# Short-stroke pneumatic cylinder, single-acting, spring return

## Who needs it
Builders of assembly and machining fixtures, to clamp, stop or eject small workpieces. If the air fails, the work must be released.

## What it must do
- Bore size 20 mm; stroke 5 mm, +1 / 0.
- Push 120 N at 6 bar, at the end of the stroke. Work from 1.5 to 10 bar.
- Drive a 1 kg tool, on a level guide of its own, at up to 500 mm/s. The cylinder does the stopping at both ends.
- Take 15 N sideways at the extended rod tip.
- Show both end positions to the 3.8 mm round magnetic switches that customers stock, held within the body's outline.

## What it must fit
- Body at most 36 mm wide, 44 mm high and 42 mm long; at most 60 mm from back face to rod tip with the rod in.
- At most 150 g.
- Back face bolted to the fixture by two M5 cap screws, parallel to the rod, 20 mm apart and 15 mm below its axis.
- Only the rod may stand ahead of the front face.
- M5 push-in air fitting on top, with a 4 mm stud.
- Tools with an M8 thread right through, 8 mm long.

## Where it works
- -20 to +80 °C, in dust and coolant mist.
- No copper alloys and no PTFE: some customers run paint shops.
- Sliding seals changed at a bench with hand tools.

## Business
- 8,000 a year.
- Works cost at most €14.
- We machine and assemble pneumatic components. Tooling for this product may cost €10,000 in all, and one person assembles it at a bench.

## Design

## What the forces come to

The 20 mm bore has 314 mm² of piston. That gives 188 N at 6 bar and 314 N at 10 bar, before spring and friction.

- **Front stop:** 1 kg of tool and 30 g of moving parts at 500 mm/s carry ½ × 1.03 × 0.5² = 0.13 J, with up to 314 N still pushing.
- **Return:** only the spring acts. It must beat the seals, and the friction from the side load, with the rod in, where it is weakest.
- **Low pressure:** at 1.5 bar the air must start a piston that rests on its stop.

## Fitting 5 mm of stroke into a short body

x runs forward from the back face.

| Choice | Taken | Weighed against | Why that loses |
|---|---|---|---|
| Body | Extruded section | Die casting | Its tool alone would overrun €10,000 |
| | | Milled from bar | Two undercut switch slots to cut in every piece, against a €14 cost |
| Back end | Blind bore, 4.8 mm floor | Second cover | 1.8 edge + 1.1 groove + 4 cover = 6.9 mm, and one more pressure seal |
| Front cover | Slides in, held by a circlip | Pressed in | Squeezes the rod bush and bars a seal change with hand tools |
| Spring seat | Pocket 4 mm behind the piston's front face | On that face | Body grows from 37 to 41 mm, 1 mm under the limit |
| Guide ring | At the piston's rear | At its front | 15 N at the tip puts 71 N on the bush, against 44 N |
| Stops | Polyurethane | Metal on metal | Stopping 0.13 J in 0.05 mm means 2.6 kN on average, before air thrust |

## The screws set the width, the air port the height

An M5 cap screw has an 8.5 mm head, which a 9 mm counterbore just clears; it is 5.7 mm deep so that the head stays behind the front face. With 1.5 mm of metal outside it, half the width is 10 + 4.5 + 1.5 = 16 mm. The same wall below puts the screws 6 mm and the rod axis 21 mm above the base.

Above the bore stand 8 mm of metal. They hold 6 mm of M5 thread, drilled 7.2 mm deep. Two slots flank the port, each with a 3.1 mm neck that keeps a 3.8 mm switch in. They leave 3.5 mm to the bore and 2 mm to the circlip groove. The section is 32 x 39 mm.

At about 40 mm a piece, 8,000 bodies use 320 m of profile, or 1 t at 3.2 kg/m: enough for a die of its own.

## Keeping the seal lip off the holes

Air enters through a 2 mm drilling at x = 6, behind the guide ring, which starts at 7.1. The ring's 2 mm split lets air on to the seal. The vent opens at x = 29.5 into the cover's 22 mm seat, ahead of the bore, so the lip crosses neither hole at work or on its way in. Behind the seat, a 20.8 mm relief tapers at 30° into the bore and eases the lip in.

## A spring that must beat two lips and a side load

The spring is of 0.9 mm wire, 12.4 mm outside, with 3.5 active coils and a rate of 1.26 N/mm. Fitted 14.3 mm short of its free length it gives 18 N; after 5.2 mm more, 24.5 N. Stress there is 8 × 24.5 × 11.5 / (π × 0.9³), about 980 MPa, or half the strength of hard spring wire this thin; its life is to be tested. It is 7 mm long at full stroke, 6.55 mm with the front buffer yielding, and at most (5.5 + 1.5) × 0.9 = 6.3 mm solid, with its ends unground. That is tight: its maker must hold a shorter solid length, or grind the ends.

Seal and wiper should drag with about 2 N greased and 5.3 N dry, an estimate to be tested. With 15 N at the tip and a friction of 0.2, the bearings add 0.2 × (44 + 29) = 14.6 N with the rod out and 0.2 × (33 + 18) = 10.2 N near the rear stop. A spring for the lips alone, with 17.3 N out and 10.8 N in, would fall short by 2.6 and 4.7 N.

- **Out, 6 bar:** 188 − 24.5 − 5.3 = 158 N, against 120 N.
- **Start, 1.5 bar:** the rear buffer is 13.3 mm across, so air reaches only 175 mm² round it, or 26 N. Two crossed slots in its face, 2 mm wide and 1 mm deep, let air in to the countersink of the piston screw as well. That makes 258 mm²: 39 N against 18 + 5.3 + 10.2 = 33.5 N with the side load.

## Two short bearings

The rod runs in a flanged polyamide bush, 10 x 12 x 4 mm, free of copper and PTFE. A split acetal ring guides the piston. With the rod out, their centres lie 15.4 mm apart and the tip 30 mm ahead of the bush's centre. Then 15 N at the tip puts 15 × 45.4 / 15.4 = 44 N on the bush, or 1.2 MPa on 37 mm², and 29 N on the ring.

The bush is this short to leave room for a wiper in the 6.9 mm cover. It is below the stock lengths and has to be ordered specially.

## Stopping the tool

Both buffers are 3 mm thick. The front ring has 130 mm² and should yield about 0.45 mm. The peak is then 2 × (0.13 J + 314 N × 0.45 mm) / 0.45 mm, about 1.2 kN, to be tested. The split circlip bears on about 33 mm² of its groove, which sees 36 MPa from it.

The spring can give the returning tool at most 21 N × 5.2 mm = 0.11 J. The slotted rear buffer meets it with 57 mm², where the front ring takes 0.13 + 0.14 = 0.27 J on 130 mm², so the rear one is strained no harder.

At the front stop, the tool pulls on the rod with about 1.2 − 0.3 = 0.9 kN. The M4 piston screw, tightened to 2 N m, clamps with about 2 / (0.2 × 0.004) = 2.5 kN.

## Dust and coolant

Each return draws air into the spring chamber and pulls wet rod inward. A wiper in the cover cleans the rod. Its lip lies at x = 34.8, behind the spanner flats, which start at 37 with the rod in. A sintered polypropylene plug with 50 micron pores filters the vent. The cover has no O-ring: grease fills its 0.02 mm gap a side.

## Pieces and how they are made

| Piece | Material | Process | What that asks of the shape |
|---|---|---|---|
| Housing | Aluminium 6063-T6 | Extruded, sawn, machined, anodised | Slots run full length; bore opens to the front |
| Front cover | Aluminium 6061-T6 | Turned, flats milled, anodised clear of its fits | Both lands and the bush seat cut in one chucking |
| Piston | Aluminium 6061-T6 | Turned | Three plain grooves |
| Piston rod | Stainless steel 303 | Turned, flats milled, ground | Running face without steps |
| Buffers | Polyurethane (TPU) | Parted off tube, the rear one turned and slotted | The tube's bore is the hole |
| Return spring | Spring steel | Coiled | Closed ends |

Bought: bush, wiper, guide ring, U-cup seal, slit ring magnet, filter, O-ring, M4 x 12 screw and circlip. There are no cables inside; the slots hold the customer's switches.

## Assembly and seal change

1. Push seal, guide ring and magnet into the piston over a cone, then fit the front buffer.
2. Lay in the O-ring, put in the rod, hold its flats and tighten the screw with thread lock.
3. Press the bush into the cover and fold in the wiper.
4. Press in the filter and snap the rear buffer into the floor.
5. Grease and insert the piston, then the spring, then the cover over a cap that shields the wiper from the thread.
6. Push the cover down and seat the circlip.

For new seals, hold the cover down while you take out the circlip, then ease it out: the free spring reaches 4.5 mm ahead of the front face and would throw it off. Spring and piston follow.

## Check against the brief

| Target | Verdict |
|---|---|
| Bore 20; stroke 5, +1 / 0 | Bore met; stroke met only at nominal sizes: 5.2 mm, 5.3 with the circlip's play. At ISO 2768-f the lengths of housing (0.15 + 0.05), cover (0.1) and piston (0.1) can take 0.4 mm, before the buffers' own, which leaves 4.9 mm: they need closer limits, or the stroke a larger nominal size |
| 120 N at 6 bar | Met: 158 N, seals dry, and 144 N with 15 N at the tip as well |
| 1.5 to 10 bar | Met without side load: at 1.5 bar 47 N to finish against 24.5 + 5.3 = 29.8 N. Not shown with 15 N at the tip: 39 N to start against 33.5 N, but 47 N to finish against 24.5 + 20 = 44.5 N, with the friction still to be tested. At 10 bar the floor, 3 mm at its thinnest, sees about 0.75 × 1 MPa × 10² / 3² = 8 MPa, and yields at about 160 MPa |
| 1 kg at 500 mm/s, stopped inside | To be tested, with an outside throttle to set the speed |
| 15 N sideways | Strength met: 1.2 MPa on the bush is low, where such polyamide bears 20 MPa or more. Free return not shown, with the friction still to be tested: 44 + 29 N on the bearings at a friction of 0.2 drags by 15 N. With 5 N from dry seals that makes 20 N, against the spring's 24.5 N. Near the rear stop the drag is 10.2 + 5.3 = 15.5 N, against 18 N, or 16.2 N from a spring 10 % weak |
| Switches | Slots fit; switching through 4 mm of wall and gap to be tested |
| Body 36 x 44 x 42 mm | Met: 32 x 39 x 37 mm |
| 60 mm to the tip | Met: 54 mm in, 59.2 mm out |
| 150 g | Met: housing 30.2 cm³ × 2.7 = 82 g, rod 21 g, the rest 16 g: about 120 g |
| M5 screws, M5 fitting | Screws met: 20 mm apart, 21 − 6 = 15 mm below the axis; 6 mm of thread takes the 4 mm stud, but the fitting seals on a curved crown that falls 0.15 mm at 4 mm from the middle: to be tested, and if it leaks the port needs a spot face |
| M8 tool, 8 mm long | Met: 8 − 1.5 relief = 6.5 mm of thread engaged with the tool at the shoulder; flats and chamfer leave that shoulder only 12 mm², less the tool's own countersink, so a torque limit has to be worked out from it, and tightening against it is to be tested |
| Only the rod ahead of the front | Met: screw heads 0.7 mm behind |
| Work released without air | Met without side load: spring return, no brake, and 18 N against 5.3 N. Not shown with 15 N at the tip: 18 − 15.5 = 2.5 N in hand where the spring is weakest, only 0.7 N if it is 10 % weak, and the drag of a tool's own guide comes on top; the friction is to be tested |
| -20 to +80 °C, dust, coolant | To be tested, first the return at -20 °C: cold stiffens lips and grease, which the sums above leave out |
| No copper alloys or PTFE | Met in the pieces; grease and thread lock must be ordered free of both |
| Seals changed with hand tools | Met: circlip pliers, fitting cone and cap |
| €14 works cost | Not costed; extruded slots, circlip and bought seals serve it, but piece prices and working time must be added up before release |
| €10,000 tooling | Not costed; one extrusion die and simple fitting tools, to be quoted together with any tool for the special bush |
| One person at a bench | Met: push, snap and press fits, one screw and one circlip |

Weak spots that stay open:

- **Return force:** at 200 mm/s the filter may hold back another 4.4 N. With dry lips and 15 N at the tip the spring has only 2.5 N to spare, so the return would slow. That cannot lift 1 kg either, hence the level guide. If the return proves too slow, the vent needs a freer filter.
- **Tip play:** about 0.24 mm each way with the rod out, perhaps 0.4 mm at the limits of the fits. The buyer has yet to say whether the fixtures can take that.
- **Cover gap:** it keeps dust out only while it is greased. Either a greasing interval is set from the dust test, or the cover gets an O-ring, which isn't in the model yet.

## The side load leaves the spring little room

With 15 N at the tip and dry seals, the return takes about 20 N with the rod out, against the spring's 24.5 N, and 15.5 N near the rear stop, against 18 N. A weaker spring could keep the work clamped.

To finish the stroke at 1.5 bar, where the whole piston gives 47 N, the spring may push at most 47 − 20 = 27 N with the rod out. Its forces therefore have to hold within 10 %. A quarter more friction in the bearings would leave no room for such a spring, so I have that friction measured before release. If it comes out above 0.2, bush and guide ring need a slicker material or a wider spacing.

design.py (build123d, millimetres) builds the pieces and their assembly, and ends with product, the parts list, where each made piece names the folder of its shop programs. Its other words: bodies: what moves as one, the first standing still; joins: how the copies of a body hold; joints: a tree, each at 0 in the pose drawn; flexible: thin and springy; stops: copies that meet at the end of a range; springs: their two ends; order: each copy with the way it comes from, and how far; show: about six seconds of the product at work; stands: false if it is held, hung or bolted down; mounted: what a wall, door or bench holds; carries: the load of its use; yearly: how many are made in a year; spec: the ratings, loads, sizes and flows of such a product; drives: what moves each axis; tools: tool points with their payload; tolerances: datums, sizes and fits that matter, by piece.

FILE: design.py
"""Short-stroke pneumatic cylinder: single-acting with spring return, bore 20, stroke 5, male rod thread, magnetic piston."""

import math

from build123d import *


BORE = 20
STROKE = 5
STROKE_OVER = 0.2  # the stroke holds within +1 / 0
TRAVEL = STROKE + STROKE_OVER
RATED_BAR, MOST_BAR = 6, 10

# Housing: the back face at x = 0, the base at z = 0
WIDTH = 32
LENGTH = 37
HEIGHT = 39  # at the crown
SIDE_HEIGHT = 36.5
CORNER_R = 0.3
AXIS_Z = 21
CROWN_R = ((WIDTH / 2) ** 2 + (HEIGHT - SIDE_HEIGHT) ** 2) / (2 * (HEIGHT - SIDE_HEIGHT))
SLOT_PITCH = 17  # two C-slots of 4 for 3.8 round proximity switches, square to the crown
SLOT_NECK, SLOT_NECK_DEPTH, SLOT_SHOULDER_ANGLE = 3.1, 2.8, 30
SLOT_WIDTH, SLOT_DEPTH = 4, 6
SLOT_EDGE_R = 0.15
SLOT_TILT = math.degrees(math.asin(SLOT_PITCH / 2 / CROWN_R))
MOUNT_D, MOUNT_PITCH, MOUNT_Z = 5.5, 20, 6  # for M5 screws, ISO 273 medium
MOUNT_HEAD_D, MOUNT_HEAD_DEPTH = 9, 5.7  # for ISO 4762 heads at the rod end
PORT_X = 7
PORT_D, PORT_PITCH, PORT_SINK_D = 5, 0.8, 5.2  # M5 air port
PORT_THREAD_DEPTH, PORT_DRILL_DEPTH = 6, 7.2  # for M5 push-in fittings with a stud 4 long
PORT_DRILL_D = PORT_D - PORT_PITCH
VENT_X, VENT_D = 29.5, 3
VENT_DEPTH = 5
DRILLING_D, DRILLING_DEPTH = 2, 9  # from port and vent to the inside
FEED_X = 6  # the port's drilling opens behind the guide ring
DRILL_POINT = 140
FLOOR_X = 4.8  # floor of the blind bore
PAD_SEAT_D, PAD_SEAT_DEPTH = 13, 1.8  # holds the rear buffer
PAD_GROOVE_D, PAD_GROOVE_WIDTH = 14, 1  # undercut at the foot of that seat, for the buffer's barb
SEAT_D = 22  # seat of the front cover; the vent opens into it, so the seal's lip touches no cross hole
RELIEF_D, RELIEF_DEPTH = 20.8, 2.3  # behind the seat: the front buffer bulges into it
LEAD_IN_ANGLE = 30  # eases the lip from the relief into the bore
MOUTH_CHAMFER = 0.3
GROOVE_D, GROOVE_WIDTH, GROOVE_EDGE = 23, 1.1, 1.8  # for a circlip DIN 472 22 x 1
MOUNT_HOLES = [(side * MOUNT_PITCH / 2, MOUNT_Z) for side in (-1, 1)]

# Guide ring 20 x 17 x 3, split, at the piston's rear so that it lies far from the bush; the play comes off its groove
GUIDE_ID, GUIDE_WIDTH, GUIDE_GAP, GUIDE_PLAY = 17, 3, 2, 0.05  # the air reaches the seal through its gap

# Pneumatic piston seal 20 x 14 x 2.55, a U-cup, drawn free: z = 0 is its heel
SEAL_ID, SEAL_HEIGHT, SEAL_GROOVE = 14, 2.55, 3
SEAL_HEEL, SEAL_LIP_T, SEAL_LIP_GRIP, SEAL_HEEL_PLAY = 1, 0.5, 0.15, 0.2

# Ring magnet, rubber-bonded and slit, so that it springs into its groove
MAGNET_OD, MAGNET_ID, MAGNET_T, MAGNET_GAP = 19, 16, 2.5, 0.3

# Buffers, polyurethane of 92 Shore A, drawn free. They take 0.13 J, which is 1 kg at 500 mm/s: with 10 bar on top, the front one yields 15 %
BUFFER_T = 3
RING_OD, RING_ID = 19, 14  # front buffer, stretched over the piston's hub
PAD_GRIP, PAD_HOLE = 0.3, 5  # rear buffer, snapped into the floor; the air reaches the piston all round it
PAD_SLOT_WIDTH, PAD_SLOT_DEPTH = 2, 1  # two crossed slots in its face let the air in to the piston's countersink too
PAD_BARB_D, PAD_BARB_HEIGHT = 13.8, 0.8  # keeps it there once heat has relaxed its grip

# Piston: z = 0 is its rear face; guide ring, seal and magnet follow from there
PISTON_D, PISTON_CHAMFER = 19.5, 0.3
REAR_LAND, GUIDE_LAND, SEAL_LAND, FRONT_LAND = 1, 0.8, 1, 1.5
RING_PLAY = 0.1  # of guide ring and magnet along their grooves
HUB_D, HUB_HEIGHT = 14.6, 2  # carries the front buffer
SPRING_POCKET_D, PILOT_DEPTH = 13, 2  # the rod's ground end centres in a bore under the pocket
GUIDE_Z = REAR_LAND
SEAL_Z = GUIDE_Z + GUIDE_WIDTH + RING_PLAY + GUIDE_LAND
MAGNET_Z = SEAL_Z + SEAL_GROOVE + SEAL_LAND
PISTON_LENGTH = MAGNET_Z + MAGNET_T + RING_PLAY + FRONT_LAND
PISTON_GROOVES = [(GUIDE_Z, GUIDE_WIDTH + RING_PLAY, GUIDE_ID - GUIDE_PLAY), (SEAL_Z, SEAL_GROOVE, SEAL_ID), (MAGNET_Z, MAGNET_T + RING_PLAY, MAGNET_ID)]  # start, width, root

# Piston screw ISO 10642 M4 x 12, tightened to 2 N m, and the O-ring 5 x 1 that seals the piston to the rod's end
SCREW_D, SCREW_PITCH, SCREW_LENGTH, SCREW_HEAD_D, SCREW_KEY = 4, 0.7, 12, 8.96, 2.5
SCREW_HOLE, SCREW_SUNK = 4.5, 0.1
ORING_ID, ORING_CORD, ORING_SEAT_D, ORING_SEAT_DEPTH = 5, 1, 7.2, 0.8

# Piston rod: z = 0 is the end that carries the piston
ROD_D, ROD_PLAY = 10, 0.03
ROD_OUT = 5  # front shoulder before the housing with the rod in
STUD_D, STUD_PITCH, STUD_LENGTH, STUD_CHAMFER = 8, 1.25, 12, 1.2  # M8 rod thread
NECK_D, NECK_WIDTH = 6.2, 1.5  # round thread relief, so short that a thin nut at the shoulder keeps two turns
FLATS_AF, FLATS_LENGTH = 8, 5  # for an 8 mm spanner up to 4.5 thick
ROD_CHAMFER, ROD_CHAMFER_ANGLE, ROD_END_CHAMFER = 0.4, 25, 0.3  # ease the rod into bush and piston
TAP_DEPTH, TAP_DRILL_DEPTH, TAP_SINK_D = 7, 10, 4.4  # for the piston screw
TAP_DRILL_D = SCREW_D - SCREW_PITCH

# Return spring: 18 N with the rod in, against the drag of the piston seal, the wiper and, with 15 N at the tip, the bearings
SPRING_WIRE, SPRING_OD, SPRING_COILS = 0.9, 12.4, 3.5
SPRING_FREE, SPRING_FITTED = 26.5, 12.2
SPRING_RATE = 81500 * SPRING_WIRE**4 / (8 * (SPRING_OD - SPRING_WIRE) ** 3 * SPRING_COILS)

# Flanged plain bush 10 x 12 x 4 in a grade without PTFE, bore E10 when pressed in: z = 0 is under the flange, which the spring keeps seated
BUSH_OD, BUSH_LENGTH, BUSH_FLANGE_D, BUSH_FLANGE_T, BUSH_LEAD_IN = 12, 4, 18, 1, 0.8

# Pneumatic rod wiper 10 x 14 x 3.5 for a groove 14 x 2, drawn free: z = 0 is its heel; its lip faces outward and stays behind the spanner flats
WIPER_OD, WIPER_HEIGHT, WIPER_HEEL, WIPER_GROOVE = 14, 3.5, 1.8, 2
WIPER_LIP_T, WIPER_LIP_GRIP, WIPER_HEEL_PLAY, WIPER_SEAT_GRIP = 0.6, 0.15, 0.3, 0.1  # grip and play a side

# Sintered filter plug 3 x 2, pressed to the foot of the vent
FILTER_T, FILTER_GRIP, FILTER_CHAMFER = 2, 0.1, 0.3
FILTER_Z = HEIGHT - VENT_DEPTH - (FILTER_CHAMFER - FILTER_GRIP / 2) / math.tan(math.radians(DRILL_POINT / 2))  # it stops on the cone that the drill leaves

# Front cover, with the bush and the wiper ahead of it: z = 0 is the face that stops the piston
COVER_PLAY = 0.04  # it slides into its seat, so that the bush keeps its bore
COVER_END_PLAY = 0.2  # to the housing's shoulder, as room to seat the circlip; the spring keeps the cover against the circlip
COVER_D = SEAT_D - COVER_PLAY
COVER_CHAMFER, COVER_LEAD_IN, COVER_LEAD_IN_ANGLE = 0.3, 0.4, 20
FLANGE_SEAT_D = 18.2  # the bush's flange lies flush
WIPER_WALL = 0.8  # closes the wiper's groove at the outer face
BREATHER_D, BREATHER_WIDTH = 20, 1.5  # a ring groove under the vent, and two flats as deep that lead to it from the spring chamber

# Circlip DIN 472 22 x 1
CLIP_T, CLIP_LUG, CLIP_WIDTH, CLIP_HOLE, CLIP_GAP = 1, 4.2, 2.5, 2, 5.1

# Places along the bore, with the rod in
PAD_X = FLOOR_X - PAD_SEAT_DEPTH
PISTON_X = PAD_X + BUFFER_T
COVER_X = PISTON_X + PISTON_LENGTH + BUFFER_T + TRAVEL
SPRING_X = COVER_X - SPRING_FITTED
ROD_X = SPRING_X - PILOT_DEPTH
ROD_LENGTH = LENGTH + ROD_OUT - ROD_X  # from its end to the front shoulder
TIP_X = LENGTH + ROD_OUT + STUD_LENGTH
CLIP_X = LENGTH - GROOVE_EDGE - GROOVE_WIDTH
SEAT_DEPTH = LENGTH - COVER_X + COVER_END_PLAY
COVER_LENGTH = CLIP_X - COVER_X
BREATHER_Z = VENT_X - BREATHER_WIDTH / 2 - COVER_X
LAND_Z = BREATHER_Z + BREATHER_WIDTH
WIPER_Z = COVER_LENGTH - WIPER_WALL - WIPER_GROOVE
POCKET_Z, PILOT_Z = SPRING_X - PISTON_X, ROD_X - PISTON_X

UP = (Align.CENTER, Align.CENTER, Align.MIN)
DOWN = (Align.CENTER, Align.CENTER, Align.MAX)


def tan(degrees):
    return math.tan(math.radians(degrees))


def rim(part, z, d):
    """The round edge of diameter d at height z."""
    return [e for e in part.edges().filter_by(GeomType.CIRCLE) if abs(e.arc_center.Z - z) < 1e-4 and abs(2 * e.radius - d) < 1e-4]


def housing_profile():
    """The extruded section, with the width along x and the height along y."""
    shoulder = SLOT_NECK_DEPTH + (SLOT_WIDTH - SLOT_NECK) / 2 * tan(SLOT_SHOULDER_ANGLE)
    centre = SLOT_DEPTH - SLOT_WIDTH / 2
    with BuildSketch() as slot:  # its mouth at the origin, its round bottom toward -x
        with BuildLine():
            Polyline((1, 0), (1, SLOT_NECK / 2), (-SLOT_NECK_DEPTH, SLOT_NECK / 2), (-shoulder, SLOT_WIDTH / 2), (-centre, SLOT_WIDTH / 2))
            mirror(about=Plane.XZ)
            ThreePointArc((-centre, SLOT_WIDTH / 2), (-SLOT_DEPTH, 0), (-centre, -SLOT_WIDTH / 2))
        make_face()
        fillet(slot.vertices().filter_by_position(Axis.X, -shoulder - SLOT_EDGE_R, -SLOT_NECK_DEPTH + SLOT_EDGE_R), SLOT_EDGE_R)
    with BuildSketch() as profile:
        with BuildLine():
            Polyline((-WIDTH / 2, SIDE_HEIGHT), (-WIDTH / 2, 0), (WIDTH / 2, 0), (WIDTH / 2, SIDE_HEIGHT))
            ThreePointArc((WIDTH / 2, SIDE_HEIGHT), (0, HEIGHT), (-WIDTH / 2, SIDE_HEIGHT))
        make_face()
        fillet(profile.vertices(), CORNER_R)
        with Locations((0, HEIGHT - CROWN_R)):
            with PolarLocations(CROWN_R, 2, 90 - SLOT_TILT, 2 * SLOT_TILT, endpoint=True):
                add(slot.sketch, mode=Mode.SUBTRACT)
        fillet(profile.vertices().sort_by(Axis.Y)[-4:], SLOT_EDGE_R)
    return profile.sketch


def make_housing():
    front = Plane((LENGTH, 0, AXIS_Z), x_dir=(0, 1, 0), z_dir=(1, 0, 0))
    with BuildPart() as housing:
        with BuildSketch(Plane.YZ):
            add(housing_profile())
        extrude(amount=LENGTH)
        with Locations(front):  # blind bore, buffer seat with its undercut, cover seat, relief with its lead-in, and circlip groove
            Hole(BORE / 2, LENGTH - FLOOR_X)
            with Locations((0, 0, FLOOR_X - LENGTH)):
                Hole(PAD_SEAT_D / 2, PAD_SEAT_DEPTH)
                Cone(PAD_SEAT_D / 2, PAD_SEAT_D / 2 + MOUTH_CHAMFER, MOUTH_CHAMFER, align=DOWN, mode=Mode.SUBTRACT)
            with Locations((0, 0, PAD_X - LENGTH)):
                Cylinder(PAD_GROOVE_D / 2, PAD_GROOVE_WIDTH, align=UP, mode=Mode.SUBTRACT)
            CounterSinkHole(SEAT_D / 2, SEAT_D / 2 + MOUTH_CHAMFER, SEAT_DEPTH, 90)
            Hole(RELIEF_D / 2, SEAT_DEPTH + RELIEF_DEPTH)
            with Locations((0, 0, -SEAT_DEPTH - RELIEF_DEPTH)):
                Cone(BORE / 2, RELIEF_D / 2, (RELIEF_D - BORE) / 2 / tan(LEAD_IN_ANGLE), align=DOWN, mode=Mode.SUBTRACT)
            with Locations((0, 0, -GROOVE_EDGE)):
                Cylinder(GROOVE_D / 2, GROOVE_WIDTH, align=DOWN, mode=Mode.SUBTRACT)
        with Locations(Plane.YZ.offset(LENGTH)):
            with Locations(*MOUNT_HOLES):
                CounterBoreHole(MOUNT_D / 2, MOUNT_HEAD_D / 2, MOUNT_HEAD_DEPTH)
        with Locations((PORT_X, 0, HEIGHT)):
            CounterSinkHole(PORT_D / 2, PORT_SINK_D / 2, PORT_THREAD_DEPTH, 90)
            Hole(PORT_DRILL_D / 2, PORT_DRILL_DEPTH)
        with Locations((VENT_X, 0, HEIGHT)):
            Hole(VENT_D / 2, VENT_DEPTH)
            with Locations((0, 0, -VENT_DEPTH)):  # the drill's point
                Cone(0, VENT_D / 2, VENT_D / 2 / tan(DRILL_POINT / 2), align=DOWN, mode=Mode.SUBTRACT)
        with Locations((FEED_X, 0, HEIGHT), (VENT_X, 0, HEIGHT)):
            Hole(DRILLING_D / 2, DRILLING_DEPTH)
    return housing.part


def make_front_cover():
    with BuildPart() as cover:
        Cylinder(BREATHER_D / 2, COVER_LENGTH, align=UP)
        Cylinder(COVER_D / 2, BREATHER_Z, align=UP)
        with Locations((0, 0, LAND_Z)):
            Cone(COVER_D / 2 - COVER_LEAD_IN * tan(COVER_LEAD_IN_ANGLE), COVER_D / 2, COVER_LEAD_IN, align=UP)
        with Locations((0, 0, COVER_LENGTH)):
            Cylinder(COVER_D / 2, COVER_LENGTH - LAND_Z - COVER_LEAD_IN, align=DOWN)
        with Locations(Plane.XY.reverse()):
            CounterBoreHole(BUSH_OD / 2, FLANGE_SEAT_D / 2, BUSH_FLANGE_T)
        with Locations((0, 0, WIPER_Z)):  # the wiper's groove
            Cylinder(WIPER_OD / 2, WIPER_GROOVE, align=UP, mode=Mode.SUBTRACT)
        chamfer(rim(cover, 0, COVER_D) + rim(cover, BUSH_FLANGE_T, BUSH_OD) + rim(cover, COVER_LENGTH, BUSH_OD), COVER_CHAMFER)
        with GridLocations(0, BREATHER_D + SEAT_D, 1, 2):  # breather flats
            Box(SEAT_D, SEAT_D, BREATHER_Z, align=UP, mode=Mode.SUBTRACT)
    return cover.part


def make_rod_bush():
    with BuildPart() as bush:
        with Locations((0, 0, BUSH_FLANGE_T)):
            Cylinder(BUSH_OD / 2, BUSH_LENGTH, align=DOWN)
        chamfer(rim(bush, BUSH_FLANGE_T - BUSH_LENGTH, BUSH_OD), BUSH_LEAD_IN, BUSH_LEAD_IN * tan(30), reference=bush.faces().filter_by(GeomType.CYLINDER)[0])
        Cylinder(BUSH_FLANGE_D / 2, BUSH_FLANGE_T, align=UP)
        Hole(ROD_D / 2)
        chamfer(rim(bush, BUSH_FLANGE_T, ROD_D), 0.3 * BUSH_FLANGE_T)
        fillet(rim(bush, BUSH_FLANGE_T, BUSH_FLANGE_D), 0.2 * BUSH_FLANGE_T)
    return bush.part


def make_rod_wiper():
    heel, edge, seat = ROD_D / 2 + WIPER_HEEL_PLAY, ROD_D / 2 - WIPER_LIP_GRIP, WIPER_OD / 2 + WIPER_SEAT_GRIP
    with BuildPart() as wiper:
        with BuildSketch(Plane.XZ):
            Polygon((heel, 0), (seat, 0), (seat, WIPER_HEEL), (heel + WIPER_LIP_T, WIPER_HEEL),
                    (edge + WIPER_LIP_T / 2, WIPER_HEIGHT), (edge, WIPER_HEIGHT), (heel, WIPER_HEEL), align=None)
        revolve(axis=Axis.Z)
    return wiper.part


def make_vent_filter():
    with BuildPart() as plug:
        Cylinder((VENT_D + FILTER_GRIP) / 2, FILTER_T, align=UP)
        chamfer(plug.edges().filter_by(GeomType.CIRCLE), FILTER_CHAMFER)
    return plug.part


def make_piston_rod():
    r = (ROD_D - ROD_PLAY) / 2
    with BuildPart() as rod:
        Cylinder(r, ROD_LENGTH, align=UP)
        chamfer(rim(rod, ROD_LENGTH, 2 * r), ROD_CHAMFER / tan(ROD_CHAMFER_ANGLE), ROD_CHAMFER, reference=rod.faces().filter_by(GeomType.CYLINDER)[0])
        chamfer(rim(rod, 0, 2 * r), ROD_END_CHAMFER)
        with Locations((0, 0, ROD_LENGTH)):
            Cylinder(STUD_D / 2, STUD_LENGTH, align=UP)
        chamfer(rim(rod, ROD_LENGTH + STUD_LENGTH, STUD_D), STUD_CHAMFER)
        with BuildSketch(Plane.XZ):  # thread relief
            with Locations((NECK_D / 2, ROD_LENGTH)):
                SlotOverall(STUD_D, NECK_WIDTH, align=(Align.MIN, Align.MIN))
        revolve(axis=Axis.Z, mode=Mode.SUBTRACT)
        with Locations((0, 0, ROD_LENGTH)):  # spanner flats
            with GridLocations(0, FLATS_AF + ROD_D, 1, 2):
                Box(ROD_D, ROD_D, FLATS_LENGTH, align=DOWN, mode=Mode.SUBTRACT)
        with Locations(Plane.XY.reverse()):  # tapped for the piston screw
            CounterSinkHole(SCREW_D / 2, TAP_SINK_D / 2, TAP_DEPTH, 90)
            Hole(TAP_DRILL_D / 2, TAP_DRILL_DEPTH)
            with Locations((0, 0, -TAP_DRILL_DEPTH)):
                Cone(0, TAP_DRILL_D / 2, TAP_DRILL_D / 2 / tan(DRILL_POINT / 2), align=DOWN, mode=Mode.SUBTRACT)
    return rod.part


def make_piston():
    top = PISTON_LENGTH + HUB_HEIGHT
    with BuildPart() as piston:
        Cylinder(PISTON_D / 2, PISTON_LENGTH, align=UP)
        Cylinder(HUB_D / 2, top, align=UP)
        with BuildSketch(Plane.XZ):
            for z, width, d in PISTON_GROOVES:
                with Locations((d / 2, z)):
                    Rectangle(PISTON_D, width, align=(Align.MIN, Align.MIN))
        revolve(axis=Axis.Z, mode=Mode.SUBTRACT)
        with Locations((0, 0, top)):  # spring pocket, the rod's pilot and the O-ring's seat
            Hole(SPRING_POCKET_D / 2, top - POCKET_Z)
            Hole(ROD_D / 2, top - PILOT_Z)
            Hole(ORING_SEAT_D / 2, top - PILOT_Z + ORING_SEAT_DEPTH)
        with Locations(Plane.XY.reverse()):
            CounterSinkHole(SCREW_HOLE / 2, SCREW_HEAD_D / 2 + SCREW_SUNK, counter_sink_angle=90)
        lead_ins = [(0, PISTON_D), (top, HUB_D), (top, SPRING_POCKET_D), (POCKET_Z, ROD_D)]
        chamfer([e for z, d in lead_ins for e in rim(piston, z, d)], PISTON_CHAMFER)
    return piston.part


def split_ring(outer, inner, width, gap):
    with BuildPart() as ring:
        Cylinder(outer / 2, width, align=UP)
        Hole(inner / 2)
        Box(gap, outer, width, align=(Align.CENTER, Align.MIN, Align.MIN), mode=Mode.SUBTRACT)
    return ring.part


def make_guide_ring():
    return split_ring(BORE - GUIDE_PLAY, GUIDE_ID - GUIDE_PLAY, GUIDE_WIDTH, GUIDE_GAP)


def make_ring_magnet():
    return split_ring(MAGNET_OD, MAGNET_ID, MAGNET_T, MAGNET_GAP)


def make_piston_seal():
    middle, half = (BORE + SEAL_ID) / 4, (BORE - SEAL_ID) / 4
    heel, edge = half - SEAL_HEEL_PLAY, half + SEAL_LIP_GRIP
    with BuildPart() as seal:
        with BuildSketch(Plane.XZ):
            for side in (-1, 1):  # the inner and the outer lip, each with its half of the heel
                outline = [(0, 0), (heel, 0), (heel, SEAL_HEEL), (edge, SEAL_HEIGHT - SEAL_LIP_T / 2), (edge - SEAL_LIP_T / 4, SEAL_HEIGHT),
                           (edge - SEAL_LIP_T, SEAL_HEIGHT), (heel - 2 * SEAL_LIP_T, SEAL_HEEL), (0, SEAL_HEEL)]
                Polygon(*[(middle + side * r, z) for r, z in outline[::side]], align=None)
        revolve(axis=Axis.Z)
    return seal.part


def make_front_buffer():
    with BuildPart() as ring:
        Cylinder(RING_OD / 2, BUFFER_T, align=UP)
        Hole(RING_ID / 2)
    return ring.part


def make_rear_buffer():
    with BuildPart() as pad:
        with Locations((0, 0, PAD_BARB_HEIGHT)):
            Cylinder((PAD_SEAT_D + PAD_GRIP) / 2, BUFFER_T - PAD_BARB_HEIGHT, align=UP)
        Cone(PAD_SEAT_D / 2, PAD_BARB_D / 2, PAD_BARB_HEIGHT, align=UP)
        Hole(PAD_HOLE / 2)
        with Locations((0, 0, BUFFER_T)):  # crossed slots for the air
            Box(BORE, PAD_SLOT_WIDTH, PAD_SLOT_DEPTH, align=DOWN, mode=Mode.SUBTRACT)
            Box(PAD_SLOT_WIDTH, BORE, PAD_SLOT_DEPTH, align=DOWN, mode=Mode.SUBTRACT)
    return pad.part


def make_piston_screw():
    with BuildPart() as screw:
        Cylinder(SCREW_D / 2, SCREW_LENGTH, align=DOWN)
        chamfer(rim(screw, -SCREW_LENGTH, SCREW_D), SCREW_D / 10)
        Cone(SCREW_D / 2, SCREW_HEAD_D / 2, (SCREW_HEAD_D - SCREW_D) / 2, align=DOWN)
        with BuildSketch():
            RegularPolygon(SCREW_KEY / 2, 6, major_radius=False)
        extrude(amount=-0.7 * SCREW_KEY, mode=Mode.SUBTRACT)
    return screw.part


def make_o_ring():
    with BuildPart() as ring:
        Torus((ORING_ID + ORING_CORD) / 2, ORING_CORD / 2)
    return ring.part


def make_return_spring():
    with BuildPart() as spring:
        Cylinder(SPRING_OD / 2, SPRING_FITTED, align=UP)
        Hole(SPRING_OD / 2 - SPRING_WIRE)
    return spring.part


def make_circlip():
    outer = GROOVE_D / 2
    reach, across = outer - CLIP_LUG + CLIP_HOLE, CLIP_GAP / 2 + CLIP_HOLE  # a plier hole from the middle of the ring, and of the gap
    turn = math.asin(across / reach)
    with BuildPart() as clip:
        with BuildSketch() as flat:
            Circle(outer + CLIP_WIDTH)
            with Locations((0, -0.2 * CLIP_WIDTH)):
                Circle(outer - 0.8 * CLIP_WIDTH, mode=Mode.SUBTRACT)  # off centre: the ring thins toward its lugs
            with Locations(Location((0, 0, 0), (0, 0, math.degrees(turn)))):
                with Locations((-CLIP_GAP / 4, -outer)):
                    Rectangle(2 * CLIP_HOLE + CLIP_GAP / 2, 2 * CLIP_LUG)
            mirror(about=Plane.YZ)
            Circle(outer, mode=Mode.INTERSECT)
            Rectangle(CLIP_GAP, 2 * outer, align=(Align.CENTER, Align.MAX), mode=Mode.SUBTRACT)
            fillet(flat.vertices(), 0.2 * CLIP_WIDTH)
            with Locations(*[(side * across, -reach * math.cos(turn)) for side in (-1, 1)]):
                Circle(CLIP_HOLE / 2, mode=Mode.SUBTRACT)
        extrude(amount=CLIP_T)
    return clip.part


def on_axis(x):
    return [x, 0, AXIS_Z]


FORWARD, BACKWARD = (0, 90, 0), (0, -90, 0)  # a piece's z toward the rod's tip, or toward the back

if __name__ == "__main__":
    assembly = Compound(children=[
        Location((0, 0, 0)) * make_housing(),  # Housing-1
        Location(on_axis(PAD_X), FORWARD) * make_rear_buffer(),  # Rear buffer-1
        Location(on_axis(COVER_X), FORWARD) * make_front_cover(),  # Front cover-1
        Location(on_axis(COVER_X + BUSH_FLANGE_T), BACKWARD) * make_rod_bush(),  # Rod bush-1
        Location(on_axis(COVER_X + WIPER_Z), FORWARD) * make_rod_wiper(),  # Rod wiper-1
        Location((VENT_X, 0, FILTER_Z)) * make_vent_filter(),  # Vent filter-1
        Location(on_axis(CLIP_X), (0, 90, 90)) * make_circlip(),  # Circlip-1
        Location(on_axis(SPRING_X), FORWARD) * make_return_spring(),  # Return spring-1
        Location(on_axis(ROD_X), FORWARD) * make_piston_rod(),  # Piston rod-1
        Location(on_axis(PISTON_X), FORWARD) * make_piston(),  # Piston-1
        Location(on_axis(PISTON_X + GUIDE_Z + RING_PLAY), FORWARD) * make_guide_ring(),  # Guide ring-1
        Location(on_axis(PISTON_X + SEAL_Z + SEAL_GROOVE), BACKWARD) * make_piston_seal(),  # Piston seal-1
        Location(on_axis(PISTON_X + MAGNET_Z), FORWARD) * make_ring_magnet(),  # Ring magnet-1
        Location(on_axis(PISTON_X + PISTON_LENGTH), FORWARD) * make_front_buffer(),  # Front buffer-1
        Location(on_axis(ROD_X - ORING_SEAT_DEPTH / 2), FORWARD) * make_o_ring(),  # O-ring-1
        Location(on_axis(PISTON_X + SCREW_SUNK), BACKWARD) * make_piston_screw(),  # Piston screw, thread lock-1
    ])


def thrust(bar):
    """Newtons at the end of the stroke, net of the spring."""
    return round(bar / 10 * math.pi * BORE**2 / 4 - SPRING_RATE * (SPRING_FREE - SPRING_FITTED + TRAVEL))


FRONT, BACK = [1, 0, 0], [-1, 0, 0]

product = {
    "name": "Short-stroke pneumatic cylinder, single-acting, bore 20, stroke 5",
    "yearly": 8000,
    "pieces": {
        "Housing": {"folder": "housing", "material": "aluminium 6063-T6", "finish": "anodised aluminium",
                    "threads": [{"male": False, "d": PORT_D, "pitch": PORT_PITCH, "from": [PORT_X, 0, HEIGHT], "to": [PORT_X, 0, HEIGHT - PORT_THREAD_DEPTH]}]},
        "Front cover": {"folder": "front_cover", "material": "aluminium 6061-T6", "finish": "anodised aluminium"},
        "Piston rod": {"folder": "piston_rod", "material": "stainless steel 303", "finish": "stainless steel",
                       "threads": [{"male": True, "d": STUD_D, "pitch": STUD_PITCH, "from": [0, 0, ROD_LENGTH + STUD_LENGTH], "to": [0, 0, ROD_LENGTH + NECK_WIDTH]},
                                   {"male": False, "d": SCREW_D, "pitch": SCREW_PITCH, "from": [0, 0, 0], "to": [0, 0, TAP_DEPTH]}]},
        "Piston": {"folder": "piston", "material": "aluminium 6061-T6", "finish": "aluminium"},
        "Front buffer": {"folder": "front_buffer", "material": "TPU", "finish": "#d9c27a plastic"},
        "Rear buffer": {"folder": "rear_buffer", "material": "TPU", "finish": "#d9c27a plastic"},
        "Return spring": {"folder": "return_spring", "material": "spring steel", "finish": "blackened steel"},
        "Rod bush": {"bought": "flanged plain bush 10 x 12 x 4, flange 18, plastic", "material": "filled pa6 with solid lubricant", "finish": "dark grey plastic", "grams": 0.4},
        "Rod wiper": {"bought": "pneumatic rod wiper 10 x 14 x 3.5, polyurethane, groove 14 x 2", "material": "TPU", "finish": "#2f6db5 plastic", "grams": 0.18},
        "Vent filter": {"bought": "sintered filter plug 3 x 2, porous polypropylene, 50 micron", "material": "PP", "finish": "black plastic", "grams": 0.01},
        "Guide ring": {"bought": "split piston guide ring 20 x 17 x 3, acetal", "material": "acetal (POM)", "finish": "white plastic", "grams": 0.35, "flexible": True},
        "Piston seal": {"bought": "pneumatic piston seal 20 x 14 x 2.55, polyurethane u-cup, 16 bar", "material": "TPU", "finish": "#2f6db5 plastic", "grams": 0.3},
        "Ring magnet": {"bought": "slit ring magnet 19 x 16 x 2.5, magnetised along, rubber-bonded neodymium", "material": "rubber NBR, filled with neodymium", "finish": "brown plastic", "grams": 1.0},
        "O-ring": {"bought": "ORING 5x1", "material": "rubber NBR", "finish": "black rubber"},
        "Piston screw, thread lock": {"bought": "ISO10642 M4x12", "finish": "zinc steel"},
        "Circlip": {"bought": "bore circlip DIN 472 22 x 1, groove 23 x 1.1", "material": "spring steel", "finish": "blackened spring steel", "grams": 1.0},
    },
    "bodies": {
        "housing": ["Housing-1", "Rear buffer-1", "Front cover-1", "Rod bush-1", "Rod wiper-1", "Vent filter-1", "Circlip-1"],
        "piston": ["Piston rod-1", "Piston-1", "Guide ring-1", "Piston seal-1", "Ring magnet-1", "Front buffer-1", "O-ring-1", "Piston screw, thread lock-1"],
    },
    "joins": [
        ["Rear buffer-1", "Housing-1", "snap"],
        ["Front buffer-1", "Piston-1", "press"],
        ["Guide ring-1", "Piston-1", "snap"],
        ["Piston seal-1", "Piston-1", "snap"],
        ["Ring magnet-1", "Piston-1", "snap"],
        ["Rod bush-1", "Front cover-1", "press"],
        ["Rod wiper-1", "Front cover-1", "snap"],
        ["Vent filter-1", "Housing-1", "press"],
        ["Circlip-1", "Housing-1", "snap"],
    ],
    # The round piston has no key, so the rod also spins freely, undriven; only its stroke is listed
    "joints": [{"name": "stroke", "type": "slide", "on": "housing", "moves": "piston", "at": on_axis(COVER_X), "axis": FRONT, "range": [0, TRAVEL]}],
    "stops": [
        {"joint": "stroke", "at": 0, "between": ["Piston-1", "Rear buffer-1"]},
        {"joint": "stroke", "at": TRAVEL, "between": ["Front buffer-1", "Rod bush-1"]},
    ],
    "springs": [{"copy": "Return spring-1", "from": ["piston", on_axis(SPRING_X)], "to": ["housing", on_axis(COVER_X)]}],
    # Supply: air at 1.5 to 10 bar from an outside 3/2 valve, through the M5 port; exhausting it is the stop, and the spring retracts the rod.
    # There are no electrics: the magnet works proximity switches that are sold apart and slide into the two slots.
    "drives": [{"joint": "stroke", "by": ["Housing-1", "Piston-1"], "rated": thrust(RATED_BAR), "peak": thrust(MOST_BAR), "speed": 500, "brake": False}],
    "tools": [{"on": "Piston rod-1", "at": on_axis(TIP_X), "payload_kg": 1}],
    "order": [
        # Seal, guide ring and magnet are pushed into their grooves over a fitting cone
        {"group": "piston", "steps": [
            {"put": ["Piston-1"]},
            {"put": ["Piston seal-1"], "from": BACK, "travel": 10},
            {"put": ["Guide ring-1"], "from": BACK, "travel": 10},
            {"put": ["Ring magnet-1"], "from": FRONT, "travel": 10},
            {"put": ["Front buffer-1"], "from": FRONT, "travel": 10},
            {"put": ["O-ring-1"], "from": FRONT, "travel": 15},
            {"put": ["Piston rod-1"], "from": FRONT, "travel": 15},
            {"put": ["Piston screw, thread lock-1"], "from": BACK, "travel": 15},
        ]},
        {"group": "cover", "steps": [
            {"put": ["Front cover-1"]},
            {"put": ["Rod bush-1"], "from": BACK, "travel": 10},
            {"put": ["Rod wiper-1"], "from": FRONT, "travel": 10},  # folded into its groove, lip outward
        ]},
        {"put": ["Housing-1"]},
        {"put": ["Vent filter-1"], "from": [0, 0, 1], "travel": 10},
        {"put": ["Rear buffer-1"], "from": FRONT, "travel": 40},
        {"put": ["@piston"], "from": FRONT, "travel": 35},
        {"put": ["Return spring-1"], "from": FRONT, "travel": 45},
        {"put": ["@cover"], "from": FRONT, "travel": 35},  # over a fitting cap that keeps the lip off thread and flats; grease shuts the play of its front land
        {"put": ["Circlip-1"], "from": FRONT, "travel": 25},  # its setting tool takes the cover down against the spring
    ],
    "show": [
        {"move": {"stroke": TRAVEL}, "seconds": 0.8}, {"move": {"stroke": TRAVEL}, "seconds": 0.8}, {"move": {"stroke": 0}, "seconds": 1}, {"move": {"stroke": 0}, "seconds": 0.6},
        {"move": {"stroke": TRAVEL}, "seconds": 0.8}, {"move": {"stroke": TRAVEL}, "seconds": 0.8}, {"move": {"stroke": 0}, "seconds": 1},
    ],
    "carries": [{"on": ["Piston rod-1"], "newtons": thrust(MOST_BAR), "way": BACK}],
    "stands": False,
    "mounted": ["Housing-1"],  # by two M5 screws of the machine that it works in
    "tolerances": {
        "Housing": {"general": "ISO 2768-fK", "datums": [[LENGTH, 0, MOUNT_Z], [COVER_X + LAND_Z + 1, SEAT_D / 2, AXIS_Z]],
                    "features": [{"at": on_axis(SPRING_X), "d": BORE, "size": "H9", "position": 0.04, "ra": 0.4}, {"at": [COVER_X + LAND_Z + 1, SEAT_D / 2, AXIS_Z], "size": "H7"}]},
        "Front cover": {"general": "ISO 2768-fK", "datums": [[(FLANGE_SEAT_D + BREATHER_D) / 4, 0, 0], [COVER_D / 2, 0, LAND_Z + 1]],
                        "features": [{"at": [BUSH_OD / 2, 0, BUSH_LENGTH / 2], "size": "H7", "position": 0.04}, {"at": [COVER_D / 2, 0, LAND_Z + 1], "size": "js7"},
                                     {"at": [WIPER_OD / 2, 0, WIPER_Z + WIPER_GROOVE / 2], "size": "H10"}]},
        "Piston": {"general": "ISO 2768-fK", "datums": [[(ORING_SEAT_D + ROD_D) / 4, 0, PILOT_Z], [ROD_D / 2, 0, PILOT_Z + PILOT_DEPTH / 2]],
                   "features": [{"at": [ROD_D / 2, 0, PILOT_Z + PILOT_DEPTH / 2], "size": "H7"},
                                {"at": [(GUIDE_ID - GUIDE_PLAY) / 2, 0, GUIDE_Z + GUIDE_WIDTH / 2], "size": "h8", "position": 0.04},
                                {"at": [SEAL_ID / 2, 0, SEAL_Z + SEAL_GROOVE / 2], "size": "h9", "ra": 0.8}]},
        "Piston rod": {"general": "ISO 2768-mK", "datums": [[(ORING_SEAT_D + ROD_D) / 4, 0, 0], [(ROD_D - ROD_PLAY) / 2, 0, ROD_LENGTH / 2]],
                       "features": [{"at": [(ROD_D - ROD_PLAY) / 2, 0, ROD_LENGTH / 2], "size": "js6", "ra": 0.4}]},  # lies within 10 f8
    },
    "spec": {
        "size": [TIP_X, WIDTH, HEIGHT],
        "grams": 120,
        "celsius": [-20, 80],
        "mates": [["Housing-1", "M5"], ["Piston rod-1", "M8"]],
        "loads": [{"in": "Housing-1", "bar": MOST_BAR}],
        "work": [{"drive": "stroke", "by": "fluid", "out": "stroke", "travel": STROKE, "newtons": 120, "rated": round(RATED_BAR / 10 * math.pi * BORE**2 / 4)}],
        "flows": [
            {"of": "air", "bar": MOST_BAR, "in": [PORT_X, 0, HEIGHT - 1], "out": [(FLOOR_X + PISTON_X) / 2, 0, AXIS_Z - (BORE + PAD_SEAT_D) / 4]},  # from the port to the room behind the piston
            {"of": "air", "bar": 0, "in": [COVER_X - STROKE / 2, 0, AXIS_Z + (BORE + SPRING_OD) / 4], "out": [VENT_X, 0, HEIGHT - 1]},  # the spring chamber breathes
        ],
    },
}
